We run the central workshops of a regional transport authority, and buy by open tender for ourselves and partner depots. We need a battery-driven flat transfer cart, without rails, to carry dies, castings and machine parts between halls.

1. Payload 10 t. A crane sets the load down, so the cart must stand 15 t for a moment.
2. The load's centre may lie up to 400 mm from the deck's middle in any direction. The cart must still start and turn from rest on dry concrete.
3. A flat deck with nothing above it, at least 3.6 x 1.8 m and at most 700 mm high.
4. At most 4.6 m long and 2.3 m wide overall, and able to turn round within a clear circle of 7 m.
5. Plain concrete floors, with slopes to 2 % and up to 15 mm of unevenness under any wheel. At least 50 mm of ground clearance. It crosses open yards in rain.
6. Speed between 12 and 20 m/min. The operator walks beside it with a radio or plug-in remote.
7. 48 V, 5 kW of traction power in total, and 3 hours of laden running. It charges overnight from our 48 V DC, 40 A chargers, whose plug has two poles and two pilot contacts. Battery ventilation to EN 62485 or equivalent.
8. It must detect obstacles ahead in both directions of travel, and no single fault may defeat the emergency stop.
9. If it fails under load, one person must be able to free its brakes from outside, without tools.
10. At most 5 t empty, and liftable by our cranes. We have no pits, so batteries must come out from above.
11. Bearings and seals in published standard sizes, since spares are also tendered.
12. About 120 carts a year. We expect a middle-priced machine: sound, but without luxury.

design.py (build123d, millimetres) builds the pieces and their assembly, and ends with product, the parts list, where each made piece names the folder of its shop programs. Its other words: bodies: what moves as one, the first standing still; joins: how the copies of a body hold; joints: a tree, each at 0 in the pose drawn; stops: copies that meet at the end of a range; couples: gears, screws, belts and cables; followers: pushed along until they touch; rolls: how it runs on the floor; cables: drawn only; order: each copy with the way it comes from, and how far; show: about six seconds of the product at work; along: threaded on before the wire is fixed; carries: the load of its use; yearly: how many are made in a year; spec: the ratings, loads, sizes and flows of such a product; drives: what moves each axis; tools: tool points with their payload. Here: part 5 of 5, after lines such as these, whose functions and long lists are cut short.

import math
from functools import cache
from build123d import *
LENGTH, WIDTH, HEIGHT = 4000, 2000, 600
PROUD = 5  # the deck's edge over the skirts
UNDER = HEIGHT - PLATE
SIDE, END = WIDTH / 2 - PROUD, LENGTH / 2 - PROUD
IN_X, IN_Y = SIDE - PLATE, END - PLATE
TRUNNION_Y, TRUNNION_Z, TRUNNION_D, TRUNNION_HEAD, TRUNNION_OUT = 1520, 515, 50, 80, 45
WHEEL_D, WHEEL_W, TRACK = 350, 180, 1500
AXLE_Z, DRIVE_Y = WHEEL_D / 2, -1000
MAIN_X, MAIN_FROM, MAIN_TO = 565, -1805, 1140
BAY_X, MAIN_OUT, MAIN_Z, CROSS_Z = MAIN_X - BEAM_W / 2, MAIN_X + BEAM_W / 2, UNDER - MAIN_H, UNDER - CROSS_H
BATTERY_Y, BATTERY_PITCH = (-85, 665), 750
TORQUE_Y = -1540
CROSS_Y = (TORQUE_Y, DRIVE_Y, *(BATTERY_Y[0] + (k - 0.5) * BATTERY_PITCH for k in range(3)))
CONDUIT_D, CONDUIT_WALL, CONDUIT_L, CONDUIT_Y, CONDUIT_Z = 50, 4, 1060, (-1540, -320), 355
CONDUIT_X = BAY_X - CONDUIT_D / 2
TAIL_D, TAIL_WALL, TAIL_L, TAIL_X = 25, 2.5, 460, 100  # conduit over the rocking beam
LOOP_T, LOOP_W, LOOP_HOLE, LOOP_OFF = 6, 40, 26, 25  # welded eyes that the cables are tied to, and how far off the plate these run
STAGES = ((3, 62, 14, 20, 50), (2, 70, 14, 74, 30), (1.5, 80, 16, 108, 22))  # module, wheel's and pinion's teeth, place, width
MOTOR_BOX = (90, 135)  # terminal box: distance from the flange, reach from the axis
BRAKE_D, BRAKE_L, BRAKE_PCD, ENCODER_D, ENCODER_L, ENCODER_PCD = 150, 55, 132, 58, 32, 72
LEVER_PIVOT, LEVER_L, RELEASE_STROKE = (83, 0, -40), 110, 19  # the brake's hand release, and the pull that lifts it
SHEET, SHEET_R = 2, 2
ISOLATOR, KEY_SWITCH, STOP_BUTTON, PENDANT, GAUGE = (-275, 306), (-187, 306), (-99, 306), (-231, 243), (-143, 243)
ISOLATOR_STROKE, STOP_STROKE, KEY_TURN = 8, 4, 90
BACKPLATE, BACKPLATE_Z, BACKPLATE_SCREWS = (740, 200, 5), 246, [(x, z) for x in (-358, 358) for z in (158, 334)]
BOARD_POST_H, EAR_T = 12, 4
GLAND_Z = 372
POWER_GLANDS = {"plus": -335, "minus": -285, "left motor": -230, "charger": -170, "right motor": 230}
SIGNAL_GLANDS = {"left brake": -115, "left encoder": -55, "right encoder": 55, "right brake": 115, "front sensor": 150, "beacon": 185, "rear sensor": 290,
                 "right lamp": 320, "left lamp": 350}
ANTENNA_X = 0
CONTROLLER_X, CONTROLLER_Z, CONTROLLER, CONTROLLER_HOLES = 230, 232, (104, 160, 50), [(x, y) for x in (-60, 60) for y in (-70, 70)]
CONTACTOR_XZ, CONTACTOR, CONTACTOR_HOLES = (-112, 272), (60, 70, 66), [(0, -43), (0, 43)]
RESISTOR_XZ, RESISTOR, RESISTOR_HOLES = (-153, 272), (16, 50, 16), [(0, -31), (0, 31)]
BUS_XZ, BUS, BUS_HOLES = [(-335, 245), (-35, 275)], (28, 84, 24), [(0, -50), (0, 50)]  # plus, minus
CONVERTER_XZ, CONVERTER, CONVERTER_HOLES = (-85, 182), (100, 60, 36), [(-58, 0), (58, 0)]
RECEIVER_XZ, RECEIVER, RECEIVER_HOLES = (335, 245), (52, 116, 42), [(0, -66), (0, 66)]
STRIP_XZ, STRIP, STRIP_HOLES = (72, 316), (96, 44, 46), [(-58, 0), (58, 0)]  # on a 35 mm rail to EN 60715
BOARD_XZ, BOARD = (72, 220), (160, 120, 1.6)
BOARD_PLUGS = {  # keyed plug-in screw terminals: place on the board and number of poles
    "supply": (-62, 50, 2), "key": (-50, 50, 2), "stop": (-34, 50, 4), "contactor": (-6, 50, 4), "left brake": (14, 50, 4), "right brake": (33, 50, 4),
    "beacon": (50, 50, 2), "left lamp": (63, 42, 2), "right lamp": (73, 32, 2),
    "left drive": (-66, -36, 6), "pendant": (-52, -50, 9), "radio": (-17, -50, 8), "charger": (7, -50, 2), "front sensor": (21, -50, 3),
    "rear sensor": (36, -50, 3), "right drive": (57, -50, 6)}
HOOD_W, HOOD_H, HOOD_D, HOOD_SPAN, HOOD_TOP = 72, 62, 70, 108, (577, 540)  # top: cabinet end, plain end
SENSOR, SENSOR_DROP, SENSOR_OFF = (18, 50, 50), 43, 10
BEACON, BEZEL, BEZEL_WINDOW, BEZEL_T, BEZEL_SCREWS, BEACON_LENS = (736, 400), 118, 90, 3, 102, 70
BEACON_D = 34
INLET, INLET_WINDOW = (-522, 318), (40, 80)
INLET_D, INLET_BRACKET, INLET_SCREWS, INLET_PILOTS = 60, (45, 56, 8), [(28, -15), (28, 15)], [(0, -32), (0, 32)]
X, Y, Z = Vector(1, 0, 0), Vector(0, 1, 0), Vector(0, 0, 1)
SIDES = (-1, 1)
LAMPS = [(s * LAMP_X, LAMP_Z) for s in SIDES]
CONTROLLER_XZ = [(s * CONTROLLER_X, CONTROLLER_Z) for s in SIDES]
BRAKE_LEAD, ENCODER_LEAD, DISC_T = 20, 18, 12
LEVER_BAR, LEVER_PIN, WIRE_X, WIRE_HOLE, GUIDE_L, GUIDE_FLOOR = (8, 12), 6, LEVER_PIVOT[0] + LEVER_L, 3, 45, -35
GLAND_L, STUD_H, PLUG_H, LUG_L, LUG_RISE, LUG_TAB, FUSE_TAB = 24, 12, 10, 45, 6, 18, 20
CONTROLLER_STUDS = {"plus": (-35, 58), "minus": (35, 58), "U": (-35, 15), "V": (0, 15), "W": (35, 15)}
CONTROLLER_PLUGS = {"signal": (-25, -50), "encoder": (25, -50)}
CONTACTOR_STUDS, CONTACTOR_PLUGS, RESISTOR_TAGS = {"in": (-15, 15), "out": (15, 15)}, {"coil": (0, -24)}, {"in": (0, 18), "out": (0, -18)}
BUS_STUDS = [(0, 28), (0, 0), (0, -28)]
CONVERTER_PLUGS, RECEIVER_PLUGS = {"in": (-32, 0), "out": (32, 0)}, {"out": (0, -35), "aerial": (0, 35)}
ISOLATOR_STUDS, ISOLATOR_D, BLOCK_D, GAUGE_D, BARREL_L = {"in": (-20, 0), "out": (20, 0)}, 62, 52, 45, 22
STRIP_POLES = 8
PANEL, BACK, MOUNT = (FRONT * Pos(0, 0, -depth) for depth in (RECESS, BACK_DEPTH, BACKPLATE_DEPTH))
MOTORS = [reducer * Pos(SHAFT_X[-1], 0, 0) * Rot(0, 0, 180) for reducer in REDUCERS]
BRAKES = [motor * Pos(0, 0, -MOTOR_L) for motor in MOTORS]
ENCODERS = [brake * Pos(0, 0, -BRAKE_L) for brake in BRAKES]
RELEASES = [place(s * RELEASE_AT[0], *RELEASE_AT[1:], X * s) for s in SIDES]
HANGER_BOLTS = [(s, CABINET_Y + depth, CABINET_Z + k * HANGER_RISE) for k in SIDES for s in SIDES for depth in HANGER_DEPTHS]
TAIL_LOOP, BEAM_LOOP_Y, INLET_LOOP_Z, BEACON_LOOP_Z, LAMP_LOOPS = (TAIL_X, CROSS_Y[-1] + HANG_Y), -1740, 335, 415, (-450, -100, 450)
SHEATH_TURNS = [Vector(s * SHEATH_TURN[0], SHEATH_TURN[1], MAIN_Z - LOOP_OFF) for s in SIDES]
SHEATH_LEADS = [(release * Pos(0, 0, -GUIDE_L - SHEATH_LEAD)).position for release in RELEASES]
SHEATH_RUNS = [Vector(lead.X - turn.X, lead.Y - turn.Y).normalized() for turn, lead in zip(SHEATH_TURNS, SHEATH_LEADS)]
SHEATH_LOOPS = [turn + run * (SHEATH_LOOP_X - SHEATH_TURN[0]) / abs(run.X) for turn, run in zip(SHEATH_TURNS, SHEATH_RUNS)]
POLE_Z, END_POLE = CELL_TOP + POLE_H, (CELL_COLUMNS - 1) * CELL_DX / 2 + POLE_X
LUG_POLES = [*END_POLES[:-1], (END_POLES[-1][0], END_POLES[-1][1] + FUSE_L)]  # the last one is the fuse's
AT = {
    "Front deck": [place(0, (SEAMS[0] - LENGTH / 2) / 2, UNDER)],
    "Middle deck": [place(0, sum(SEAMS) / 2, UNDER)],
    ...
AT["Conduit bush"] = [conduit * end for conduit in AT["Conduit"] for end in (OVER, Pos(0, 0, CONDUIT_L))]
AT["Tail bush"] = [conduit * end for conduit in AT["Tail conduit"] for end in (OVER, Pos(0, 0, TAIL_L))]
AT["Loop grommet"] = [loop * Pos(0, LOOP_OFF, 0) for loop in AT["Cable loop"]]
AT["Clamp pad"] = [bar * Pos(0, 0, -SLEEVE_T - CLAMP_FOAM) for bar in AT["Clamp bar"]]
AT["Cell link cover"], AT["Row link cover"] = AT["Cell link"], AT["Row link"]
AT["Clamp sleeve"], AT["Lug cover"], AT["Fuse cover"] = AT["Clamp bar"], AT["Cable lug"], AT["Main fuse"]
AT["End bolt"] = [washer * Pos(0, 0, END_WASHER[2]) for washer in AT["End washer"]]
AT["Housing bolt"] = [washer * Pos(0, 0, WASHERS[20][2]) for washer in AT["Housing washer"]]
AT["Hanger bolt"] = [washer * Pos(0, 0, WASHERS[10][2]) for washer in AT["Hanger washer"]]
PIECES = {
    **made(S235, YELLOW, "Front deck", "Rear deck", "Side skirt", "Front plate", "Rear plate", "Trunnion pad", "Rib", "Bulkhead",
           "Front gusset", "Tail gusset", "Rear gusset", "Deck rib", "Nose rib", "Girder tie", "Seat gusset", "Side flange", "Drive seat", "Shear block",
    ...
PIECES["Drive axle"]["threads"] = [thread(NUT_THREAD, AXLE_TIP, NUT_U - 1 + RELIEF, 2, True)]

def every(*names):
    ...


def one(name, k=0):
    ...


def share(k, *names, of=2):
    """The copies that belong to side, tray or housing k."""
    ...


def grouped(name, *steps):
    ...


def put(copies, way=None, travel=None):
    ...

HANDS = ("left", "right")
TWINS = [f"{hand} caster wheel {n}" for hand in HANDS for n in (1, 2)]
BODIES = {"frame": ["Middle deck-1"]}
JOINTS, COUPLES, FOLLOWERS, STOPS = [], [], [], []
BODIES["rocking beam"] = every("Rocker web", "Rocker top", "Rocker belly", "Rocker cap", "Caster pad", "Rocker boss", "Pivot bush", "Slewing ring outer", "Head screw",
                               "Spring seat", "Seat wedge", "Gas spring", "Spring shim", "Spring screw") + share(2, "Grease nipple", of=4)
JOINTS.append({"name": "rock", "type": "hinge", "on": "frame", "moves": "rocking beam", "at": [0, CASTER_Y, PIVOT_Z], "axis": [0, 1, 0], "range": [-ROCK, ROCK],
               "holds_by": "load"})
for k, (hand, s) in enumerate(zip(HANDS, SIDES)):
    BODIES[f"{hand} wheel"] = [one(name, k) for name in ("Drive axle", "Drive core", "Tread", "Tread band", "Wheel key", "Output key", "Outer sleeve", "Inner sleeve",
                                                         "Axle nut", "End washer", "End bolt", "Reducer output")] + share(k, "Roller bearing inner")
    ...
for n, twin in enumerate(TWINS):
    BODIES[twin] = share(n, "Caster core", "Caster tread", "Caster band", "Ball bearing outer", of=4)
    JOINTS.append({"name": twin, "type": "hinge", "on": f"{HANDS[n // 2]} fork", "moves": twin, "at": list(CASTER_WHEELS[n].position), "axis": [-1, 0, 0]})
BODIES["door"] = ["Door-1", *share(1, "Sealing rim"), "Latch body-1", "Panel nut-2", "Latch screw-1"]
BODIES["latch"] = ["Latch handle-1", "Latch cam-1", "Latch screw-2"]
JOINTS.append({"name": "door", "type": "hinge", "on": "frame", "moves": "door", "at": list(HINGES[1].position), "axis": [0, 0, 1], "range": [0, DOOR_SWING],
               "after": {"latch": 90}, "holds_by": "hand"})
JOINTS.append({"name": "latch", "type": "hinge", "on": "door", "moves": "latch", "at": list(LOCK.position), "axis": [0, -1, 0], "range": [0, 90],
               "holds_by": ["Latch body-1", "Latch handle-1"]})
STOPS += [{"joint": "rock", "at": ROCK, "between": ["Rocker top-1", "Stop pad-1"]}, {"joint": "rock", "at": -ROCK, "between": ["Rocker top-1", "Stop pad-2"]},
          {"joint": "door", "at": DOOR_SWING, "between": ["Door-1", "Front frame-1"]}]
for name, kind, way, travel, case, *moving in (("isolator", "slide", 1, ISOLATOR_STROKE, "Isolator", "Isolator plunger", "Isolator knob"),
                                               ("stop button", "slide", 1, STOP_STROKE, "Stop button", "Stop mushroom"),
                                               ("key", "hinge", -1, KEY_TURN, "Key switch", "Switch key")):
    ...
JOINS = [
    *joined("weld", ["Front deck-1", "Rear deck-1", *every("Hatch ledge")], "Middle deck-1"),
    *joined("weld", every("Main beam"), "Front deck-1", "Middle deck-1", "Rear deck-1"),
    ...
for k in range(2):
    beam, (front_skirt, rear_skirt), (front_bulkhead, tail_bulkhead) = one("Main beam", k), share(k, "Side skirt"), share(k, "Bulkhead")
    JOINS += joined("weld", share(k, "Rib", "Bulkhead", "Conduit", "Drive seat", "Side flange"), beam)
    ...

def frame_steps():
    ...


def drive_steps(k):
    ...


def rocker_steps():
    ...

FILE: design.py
def cabinet_steps():
    devices = every("Contactor", "Precharge resistor", "Bus bar", "Converter", "Radio receiver", "Terminal strip")
    rims = lambda k: [put(rim, Y, 30) for rim in share(k, "Sealing rim")]
    panel = grouped(
        "panel", put("Control panel-1"), *rims(0), put(every("Panel stud"), Y, 40), put(every("Stud spacer"), Y, 60),
        put(["Isolator-1", "Isolator plunger-1"], Y, 60), put(every("Isolator screw"), -Y, 50), put("Isolator knob-1", -Y, 30),
        put(["Key switch-1", "Switch key-1"], -Y, 40), put(["Stop button-1", "Stop mushroom-1"], -Y, 40), put("Pendant socket-1", -Y, 40),
        put(["Battery gauge-1", "Gauge face-1"], -Y, 60),
        put([*every("Contact block"), "Panel nut-1", "Gauge nut-1"], Y, 90))
    door = grouped(
        "door", put("Door-1"), *rims(1), put(["Latch body-1", "Latch handle-1"], -Y, 60), put(["Panel nut-2", "Latch screw-1"], Y, 50))
    back = grouped(
        "back", put("Cabinet back-1"), put(every("Backplate nut", "Power gland", "Signal gland", "Aerial"), Y, 30),
        put(every("Power gland nut", "Signal gland nut"), -Y, 30),
        grouped("backplate", put("Backplate-1"), put(every("Board post"), Y, 30), put(devices, -Y, 30), put(every("Device screw"), -Y, 100),
                put("Logic board-1", -Y, 100), put(every("Board screw"), -Y, 100)),
        put("@backplate", -Y, 40), put(every("Backplate screw"), -Y, 100),
        put(every("Heat sink"), Y, 30), put(every("Motor controller"), -Y, 100), put(every("Sink screw"), -Y, 100))
    return [grouped(
        "cabinet", put("Cabinet shell-1"), put(share(0, "Side clinch nut")[:2], X, 20), put(share(0, "Side clinch nut")[2:], -X, 20),
        grouped("upper shell", put("Cabinet shell-2"), put(share(1, "Side clinch nut")[:2], X, 20), put(share(1, "Side clinch nut")[2:], -X, 20)),
        put("@upper shell", Z, 50),
        put("Mullion-1", -Y, 60), put(every("Hinge lug"), -Y, 40), put("Front frame-1", -Y, 30),
        grouped("rear frame", put("Rear frame-1"), put(every("Back clinch nut"), -Y, 20)),
        put("@rear frame", Y, 30), put(every("Door gasket"), -Y, 50), put("Back gasket-1", Y, 20), put(every("Back spacer"), Y, 20),
        panel, put("@panel", -Y, 100), put(every("Stud washer"), Y, 240), put(every("Stud nut"), Y, 240),
        door, put("@door", -Y, 60), put("Latch cam-1", Y, 240), put("Latch screw-2", Y, 240),
        put(every("Hinge washer"), -Y, 40), put(every("Hinge rod"), Z, 340), put(every("Hinge clip"), -X, 20),
        back, put("@back", Y, 120), put(every("Back screw"), Y, 110)),
        put("@cabinet", -Z, 400), put(every("Cabinet washer"), -Z, 260),
        *[put([one("Cabinet bolt", n) for n, bolt in enumerate(HANGER_BOLTS) if bolt[0] == s], X * s, 25) for s in SIDES]]


def fitting_steps():
    steps = [put("Grommet-1", Y, 20), put(every("Grommet")[1:], -Y, 20)]
    steps += [put(grommet, -Plane(at).z_dir, 15) for grommet, at in zip(every("Loop grommet"), AT["Loop grommet"])]
    for k, out in enumerate((-Y, Y)):
        steps += [grouped(f"sensor {k + 1}", put(one("Sensor bracket", k)), put(one("Obstacle sensor", k), out, 70),
                          put(share(k, "Sensor screw"), -X * out.Y, 40)), put(f"@sensor {k + 1}", out, 30),
                  put(share(k, "Bracket screw"), out, 70), put(one("Sensor hood", k), out, 70), put(share(k, "Hood screw"), out, 80)]
    steps += [put(["Beacon base-1", "Beacon lens-1"], -Y, 50), put("Beacon bezel-1", -Y, 30), put(every("Bezel screw"), -Y, 30)]
    steps += [put(share(k, "Lamp base", "Lamp lens"), Y, 30) for k in range(2)] + [put(every("Lamp screw"), Y, 50)]
    return steps + [put(["Charging inlet-1", "Inlet shroud-1"], -Y, 70), put(every("Inlet screw"), -X, 55)]


def battery_steps():
    steps = []
    for k in range(2):
        steps += [grouped(f"tray {k + 1}", put(one("Battery tray", k)), put(share(k, "Tray end"), Z, 250), put(share(k, "Tie post"), Z, 20)),
                  put(f"@tray {k + 1}", -Z, 420)]
    steps += [put(every("Hanger washer"), -Z, 260), put(every("Hanger bolt"), -Z, 280), put(every("Cell"), Z, 460)]
    for k in range(4):
        steps += [grouped(f"clamp {k + 1}", put(one("Clamp bar", k)), put(one("Clamp sleeve", k), Y, 520), put(one("Clamp pad", k), -Z, 20)),
                  put(f"@clamp {k + 1}", Z, 130)]
    steps += [put(every("Tie screw"), Z, 130), put(every("Cell link", "Row link", "Main fuse"), Z, 120), put(every("Cable lug"), Z, 20), put(every("Pole bolt"), Z, 120),
              put(every("Cell link cover", "Row link cover", "Lug cover", "Fuse cover"), Z, 20)]
    for k in range(2):
        steps += [grouped(f"hatch {k + 1}", put(one("Hatch", k)), put(share(k, "Hatch rib"), -Z, 20), put(one("Hatch seal", k), -Z, 60)), put(f"@hatch {k + 1}", Z, 70)]
    return steps + [put(every("Hatch screw", "Hatch plug"), Z, 30)]


# ================================================================ cables
def cable(d, finish, *corners, radius=None, ends=("frame", "frame")):
    """A cable along straight runs between corners, which are rounded to over three diameters; ends: the bodies that it is fast to."""
    points = [Vector(c) for c in corners]
    ways = [(b - a).normalized() for a, b in zip(points, points[1:])]
    through = [(ends[0], points[0], ways[0])]
    for corner, into, out in zip(points[1:], ways, ways[1:]):
        back = (radius or 3.3 * d) * math.tan(math.radians(into.get_angle(out)) / 2)
        through += [("frame", corner - into * back, into), ("frame", corner + out * back, out)]
    through.append((ends[1], points[-1], ways[-1]))
    return {"d": d, "finish": finish, "through": [[body, [round(v, 1) for v in at], [round(v, 3) for v in way]] for body, at, way in through]}


def terminal(device_at, on_it, depth, frame=MOUNT):
    return (frame * Pos(device_at[0] + on_it[0], device_at[1] + on_it[1], depth)).position


def jumper(a, b, y):
    """From one terminal out to the wiring plane y, across, and on to the other."""
    return [a, (a.X, y, a.Z), (b.X, y, b.Z), b]


def looped(a, b, y):
    """A jumper from the panel, with a loop that lets the panel swing open."""
    return [a, (a.X, y, a.Z), (SLACK[0], y, SLACK[1]), (b.X, y, SLACK[1]), (b.X, y, b.Z), b]


def gland(name):
    return {**POWER_GLANDS, **SIGNAL_GLANDS}[name]


def entering(name, end, y):
    """From outside the cabinet through a gland to a terminal."""
    return [(gland(name), OUTSIDE_Y, GLAND_Z), (gland(name), y, GLAND_Z), (end.X, y, end.Z), end]


def header(name):
    return terminal(BOARD_XZ, BOARD_PLUGS[name][:2], BOARD_POST_H - BACKPLATE[2] + BOARD[2] + 9)


def strip_pole(k):
    return terminal(STRIP_XZ, ((k + 0.5 - STRIP_POLES / 2) * STRIP[0] / STRIP_POLES, 0), STRIP[2])


RED, DARK, GREY, ORANGE = "red rubber", "black rubber", "grey plastic", "orange rubber"
HEAVY_D, MOTOR_CABLE_D, FEED_D, SIGNAL_D = 11, 18, 7, 5  # 35 mm2, 3 x 16 mm2, 10 mm2 or a light pair, multicore 0.75 mm2
OUTSIDE_Y, POWER_Y, FEED_Y, SIGNAL_Y = -1665, -1880, -1862, -1850  # wiring planes
LUG_Z, LUG_X, DROP_X, SLACK = POLE_Z + LUG_RISE, END_POLE + LUG_L, 400, (-235, 135)
isolator = {name: terminal(ISOLATOR, at, -ISOLATOR_D - STUD_H, PANEL) for name, at in ISOLATOR_STUDS.items()}
contactor = {name: terminal(CONTACTOR_XZ, at, CONTACTOR[2] + STUD_H) for name, at in CONTACTOR_STUDS.items()}
plus, minus = ([terminal(bar, at, BUS[2] + STUD_H) for at in BUS_STUDS] for bar in BUS_XZ)
converter = {name: terminal(CONVERTER_XZ, at, CONVERTER[2] + PLUG_H) for name, at in CONVERTER_PLUGS.items()}
receiver = {name: terminal(RECEIVER_XZ, at, RECEIVER[2] + PLUG_H) for name, at in RECEIVER_PLUGS.items()}
resistor = {name: terminal(RESISTOR_XZ, at, RESISTOR[2] + PLUG_H) for name, at in RESISTOR_TAGS.items()}
(_, first_y), (_, link_from), (_, link_to), (_, last_y) = LUG_POLES
plus_x, minus_x, mouth_y = -CONDUIT_X - 7, -CONDUIT_X + 7, CONDUIT_Y[0] - 70
inlet_x, inlet_y, tail_z, beacon_y = LOOP_OFF - BAY_X, INLET_D - END, UNDER - TAIL_D / 2, -IN_Y + 100
CHARGE_D, SHEATH_D, WIRE_D, SHEATH_R = 14, 7, 2, 100  # 2 x 10 mm2 with a pilot pair; the brakes' pull cables

# Rails
#   48 V, 120 A steady, 216 A for seconds: 24 cells > main fuse 200 A, on the plus pole > plus bar > isolator > contactor > both controllers,
#   and back by the minus bar; 35 mm2. Neither pole is joined to the frame.
#   48 V, 1 A at most: the precharge resistor bridges the contactor, and fills the controllers' capacitors within 2 s of closing the isolator.
#   48 V, 6 A: isolator > terminal strip > converter and battery gauge.
#   48 V, 40 A: the workshop's charger > inlet > fused terminal strip > plus and minus bar; the inlet's pilot pair goes on to the board, and blocks travel.
#   24 V, 6 A: converter > logic board > contactor coil, brakes, lamps and sensors. 5 V for the logic is made on the board.
#   24 V, 0.3 A: logic board > key switch > stop relays, receiver and, by a fuse of its own, the pendant.
# Loads and inputs
#   Each motor, 60 A steady: its controller's three studs, by 3 x 16 mm2. Each encoder: its controller's 5 V input.
#   Each controller takes speed and direction from the board, and gives back a ready contact: unless both are closed, both drives stop and both brakes fall.
#   Each brake, 1.25 A, the contactor coil, 0.5 A, the beacon and the red lamps: a transistor output of the board, by 0.75 mm2.
#   Both obstacle sensors, the receiver, the pendant and the contactor's mirror contact: inputs of the board.
#   Two monitored relays, whose contacts in series feed contactor coil and brakes, each have a stop channel of their own. One is switched in its plus lead:
#   key switch > stop of the handset in use (the pendant while it is plugged in, else the radio) > stop button > both brakes' release switches > coil.
#   The other is switched in its return: key switch > coil > the stop button's second contact > the handset's second contact. Either channel cuts the drives,
#   and no short in the pendant's lead bridges key, stop button or release switches.
#   Leads pass their glands bare, and end in plug-in screw terminals for 0.14 to 1.5 mm2; the heavy ones end in lugs that pass the glands.
# A cable of several cores is drawn as one, and ends on one of its terminals
CABLES = [
    cable(HEAVY_D, RED, (-LUG_X, last_y, LUG_Z), (plus_x, last_y, LUG_Z), (plus_x, last_y, CONDUIT_Z), (plus_x, mouth_y, CONDUIT_Z),
          *entering("plus", plus[0], POWER_Y)),
    cable(HEAVY_D, DARK, (-LUG_X, first_y, LUG_Z), (-DROP_X, first_y, LUG_Z), (-DROP_X, first_y, CONDUIT_Z), (-DROP_X, first_y - 100, CONDUIT_Z),
          (minus_x, first_y - 190, CONDUIT_Z),
          (minus_x, mouth_y + 10, CONDUIT_Z), *entering("minus", minus[0], POWER_Y - 14)),
    cable(HEAVY_D, DARK, (LUG_X, link_from, LUG_Z), (DROP_X, link_from, LUG_Z), (DROP_X, link_from, CONDUIT_Z), (DROP_X, link_to, CONDUIT_Z),
          (DROP_X, link_to, LUG_Z), (LUG_X, link_to, LUG_Z)),
    cable(HEAVY_D, RED, *looped(isolator["in"], plus[1], POWER_Y)),
    cable(HEAVY_D, RED, *looped(isolator["out"], contactor["in"], POWER_Y)),
    *[cable(3, RED, *jumper(resistor[end], contactor[end], SIGNAL_Y)) for end in RESISTOR_TAGS],
    cable(FEED_D, RED, *looped(isolator["out"], strip_pole(0), FEED_Y - 30)),
    cable(FEED_D, RED, *jumper(plus[2], strip_pole(1), FEED_Y)),
    cable(FEED_D, DARK, *jumper(minus[0], strip_pole(2), FEED_Y)),
    cable(FEED_D, GREY, *jumper(strip_pole(3), converter["in"], FEED_Y)),
    cable(SIGNAL_D, GREY, *looped(terminal(GAUGE, (0, 0), -GAUGE_D, PANEL), strip_pole(4), POWER_Y - 20)),
    cable(SIGNAL_D, GREY, *jumper(strip_pole(5), header("charger"), SIGNAL_Y)),
    cable(SIGNAL_D, GREY, *jumper(converter["out"], header("supply"), SIGNAL_Y)),
    cable(SIGNAL_D, GREY, *jumper(terminal(CONTACTOR_XZ, CONTACTOR_PLUGS["coil"], CONTACTOR[2] + PLUG_H), header("contactor"), SIGNAL_Y)),
    cable(SIGNAL_D, GREY, *looped(terminal(KEY_SWITCH, (0, 0), -BLOCK_D, PANEL), header("key"), POWER_Y - 28)),
    cable(SIGNAL_D, GREY, *looped(terminal(STOP_BUTTON, (0, 0), -BLOCK_D, PANEL), header("stop"), POWER_Y - 34)),
    cable(SIGNAL_D, GREY, *looped(terminal(PENDANT, (0, 0), -BARREL_L, PANEL), header("pendant"), POWER_Y - 20)),
    cable(SIGNAL_D, GREY, *jumper(receiver["out"], header("radio"), SIGNAL_Y)),
    cable(3, DARK, *jumper(receiver["aerial"], terminal((ANTENNA_X, GLAND_Z), (0, 0), 9 - SHEET, BACK), SIGNAL_Y)),
    cable(CHARGE_D, DARK, (INLET[0], inlet_y, INLET[1]), (INLET[0], inlet_y + 35, INLET[1]), (inlet_x, inlet_y + 85, INLET_LOOP_Z), (inlet_x, OUTSIDE_Y, INLET_LOOP_Z),
          (gland("left motor"), OUTSIDE_Y, INLET_LOOP_Z - 5), *entering("charger", strip_pole(7), FEED_Y)),
    cable(SIGNAL_D, DARK, (0, -END - SENSOR_OFF, HOOD_TOP[0] - SENSOR_DROP), (0, -IN_Y + 80, HOOD_TOP[0] - SENSOR_DROP),
          (gland("front sensor"), OUTSIDE_Y, HOOD_TOP[0] - SENSOR_DROP),
          *entering("front sensor", header("front sensor"), SIGNAL_Y)),
    cable(SIGNAL_D, DARK, (BEACON[0], BEACON_D - END, BEACON[1]), (BEACON[0], beacon_y, BEACON[1]), (BAY_X - LOOP_OFF, beacon_y, BEACON_LOOP_Z),
          (BAY_X - LOOP_OFF, OUTSIDE_Y, BEACON_LOOP_Z), (gland("beacon"), OUTSIDE_Y, BEACON_LOOP_Z), *entering("beacon", header("beacon"), SIGNAL_Y)),
]
for k, (hand, s) in enumerate(zip(HANDS, SIDES)):
    stud = {name: terminal(CONTROLLER_XZ[k], at, CONTROLLER[2] + STUD_H) for name, at in CONTROLLER_STUDS.items()}
    plug = {name: terminal(CONTROLLER_XZ[k], at, CONTROLLER[2] + PLUG_H) for name, at in CONTROLLER_PLUGS.items()}
    CABLES += [cable(HEAVY_D, RED, *jumper(contactor["out"], stud["plus"], POWER_Y)), cable(HEAVY_D, DARK, *jumper(minus[k + 1], stud["minus"], POWER_Y - 14)),
               cable(SIGNAL_D, GREY, *jumper(header(f"{hand} drive"), plug["signal"], SIGNAL_Y))]
    for name, d, finish, outlet, end, y in (("motor", MOTOR_CABLE_D, ORANGE, MOTORS[k] * Pos(-MOTOR_BOX[1], 0, -MOTOR_BOX[0]), stud["V"], POWER_Y),
                                            ("brake", SIGNAL_D, DARK, BRAKES[k] * Pos(-BRAKE_D / 2 - 10, 0, -BRAKE_LEAD), header(f"{hand} brake"), SIGNAL_Y),
                                            ("encoder", SIGNAL_D, GREY, ENCODERS[k] * Pos(-ENCODER_D / 2 - 8, 0, -ENCODER_LEAD), plug["encoder"], SIGNAL_Y)):
        CABLES.append(cable(d, finish, outlet.position, (outlet.position.X, TORQUE_Y + 60, AXLE_Z), *entering(f"{hand} {name}", end, y)))
    tip, abutment = ((BRAKES[k] * Pos(WIRE_X, 0, z)).position for z in (LEVER_PIVOT[2] + LEVER_BAR[1] / 2, 0))
    socket, collar = ((RELEASES[k] * Pos(0, 0, z)).position for z in (-GUIDE_L, GUIDE_FLOOR))
    route = [(SHEATH_TURNS[k].X, abutment.Y, AXLE_Z), SHEATH_TURNS[k], SHEATH_LOOPS[k] + SHEATH_RUNS[k] * LOOP_W, SHEATH_LEADS[k]]
    CABLES += [cable(SHEATH_D, DARK, abutment, *route, socket, radius=SHEATH_R),
               cable(WIRE_D, "steel", tip, *route, collar, radius=SHEATH_R, ends=(f"{hand} brake lever", f"{hand} brake release"))]
for name, lane, (x, z), y in (("rear sensor", -5.5, (0, HOOD_TOP[1] - SENSOR_DROP), END + SENSOR_OFF), ("right lamp", 0, LAMPS[1], END),
                              ("left lamp", 5.5, LAMPS[0], END)):
    CABLES.append(cable(SIGNAL_D, DARK, (x, y, z), (x, IN_Y - LOOP_OFF, z), (TAIL_X + lane, IN_Y - LOOP_OFF, z), (TAIL_X + lane, IN_Y - 160, tail_z),
                        (TAIL_X + lane, MAIN_TO, tail_z), (TAIL_X + lane, MAIN_TO, CROSS_Z - LOOP_OFF), (TAIL_X + lane, CROSS_Y[-1] - lane, CROSS_Z - LOOP_OFF),
                        (CONDUIT_X + lane, CROSS_Y[-1] - lane, CONDUIT_Z), (CONDUIT_X + lane, mouth_y, CONDUIT_Z), *entering(name, header(name), SIGNAL_Y)))

PAYLOAD_KG = 10000
MOTOR_RPM, RATIO = 1500, math.prod(many / few for _, many, few, *_ in STAGES)
SPEED = MOTOR_RPM / 60 / RATIO * math.pi * WHEEL_D  # mm a second, 15 m a minute
TRIP, REVERSE = 1000, 400

product = {
    "name": "Battery trackless transfer cart, 10 t",
    "yearly": 120,
    "pieces": PIECES,
    "bodies": BODIES,
    "joins": JOINS,
    "joints": JOINTS,
    "couples": COUPLES,
    "followers": FOLLOWERS,
    "stops": STOPS,
    "rolls": {"along": [0, 1, 0], "wheels": [["left wheel", "Tread-1"], ["right wheel", "Tread-2"], *map(list, zip(TWINS, every("Caster tread")))]},
    # 16 N m x 110.7 x 0.94 is 1660 at the wheel, of which 1400 is rated; for some seconds the controller lets the motor give 29 N m at 108 A.
    # Swinging the casters round from rest takes 1290 at each wheel with the 10 t amidships, 1740 with it 500 toward the casters, and 2190 at 1000.
    # Load chart: the centre of 10 t lies within the rhombus that reaches 500 to each side of the deck's middle and 1000 toward each end. On a level floor
    # each drive wheel then carries 13 to 66 kN, and turns the cart from rest at a friction of 0.6.
    # Up to 2.5 t may stand 200 in from a corner; at the caster end, a turn is then begun while rolling.
    "drives": [{"joint": f"{hand} wheel", "by": share(k, "Motor stator", "Motor rotor"), "rated": 1400, "peak": 3000,
                "speed": round(math.degrees(SPEED / AXLE_Z)), "brake": True} for k, hand in enumerate(HANDS)],
    "tools": [{"on": "Middle deck-1", "at": [0, BATTERY_Y[0] + BATTERY_PITCH / 2, HEIGHT], "payload_kg": PAYLOAD_KG}],
    "carries": [{"on": ["Front deck-1", "Middle deck-1", "Rear deck-1"], "newtons": PAYLOAD_KG * 9.81}],
    "cables": CABLES,
    "order": [*frame_steps(), *drive_steps(0), *drive_steps(1), *rocker_steps(), *cabinet_steps(), *fitting_steps(), *battery_steps()],
    "show": [
        {"move": {"roll": TRIP}, "seconds": TRIP / SPEED},
        {"move": {"roll": TRIP - REVERSE, "left swivel": 180, "right swivel": -180}, "seconds": REVERSE / SPEED},
        {"move": {"key": KEY_TURN, "isolator": ISOLATOR_STROKE, "latch": 90}, "seconds": 0.4},
        {"move": {"door": 85}, "seconds": 0.8},
    ],
    "spec": {"size": [WIDTH + 2 * (TRUNNION_OUT - PROUD), LENGTH + 2 * (HOOD_D - PROUD), HEIGHT], "grams": 4200000, "volts": 48, "watts": 5000, "run_hours": 3},
}
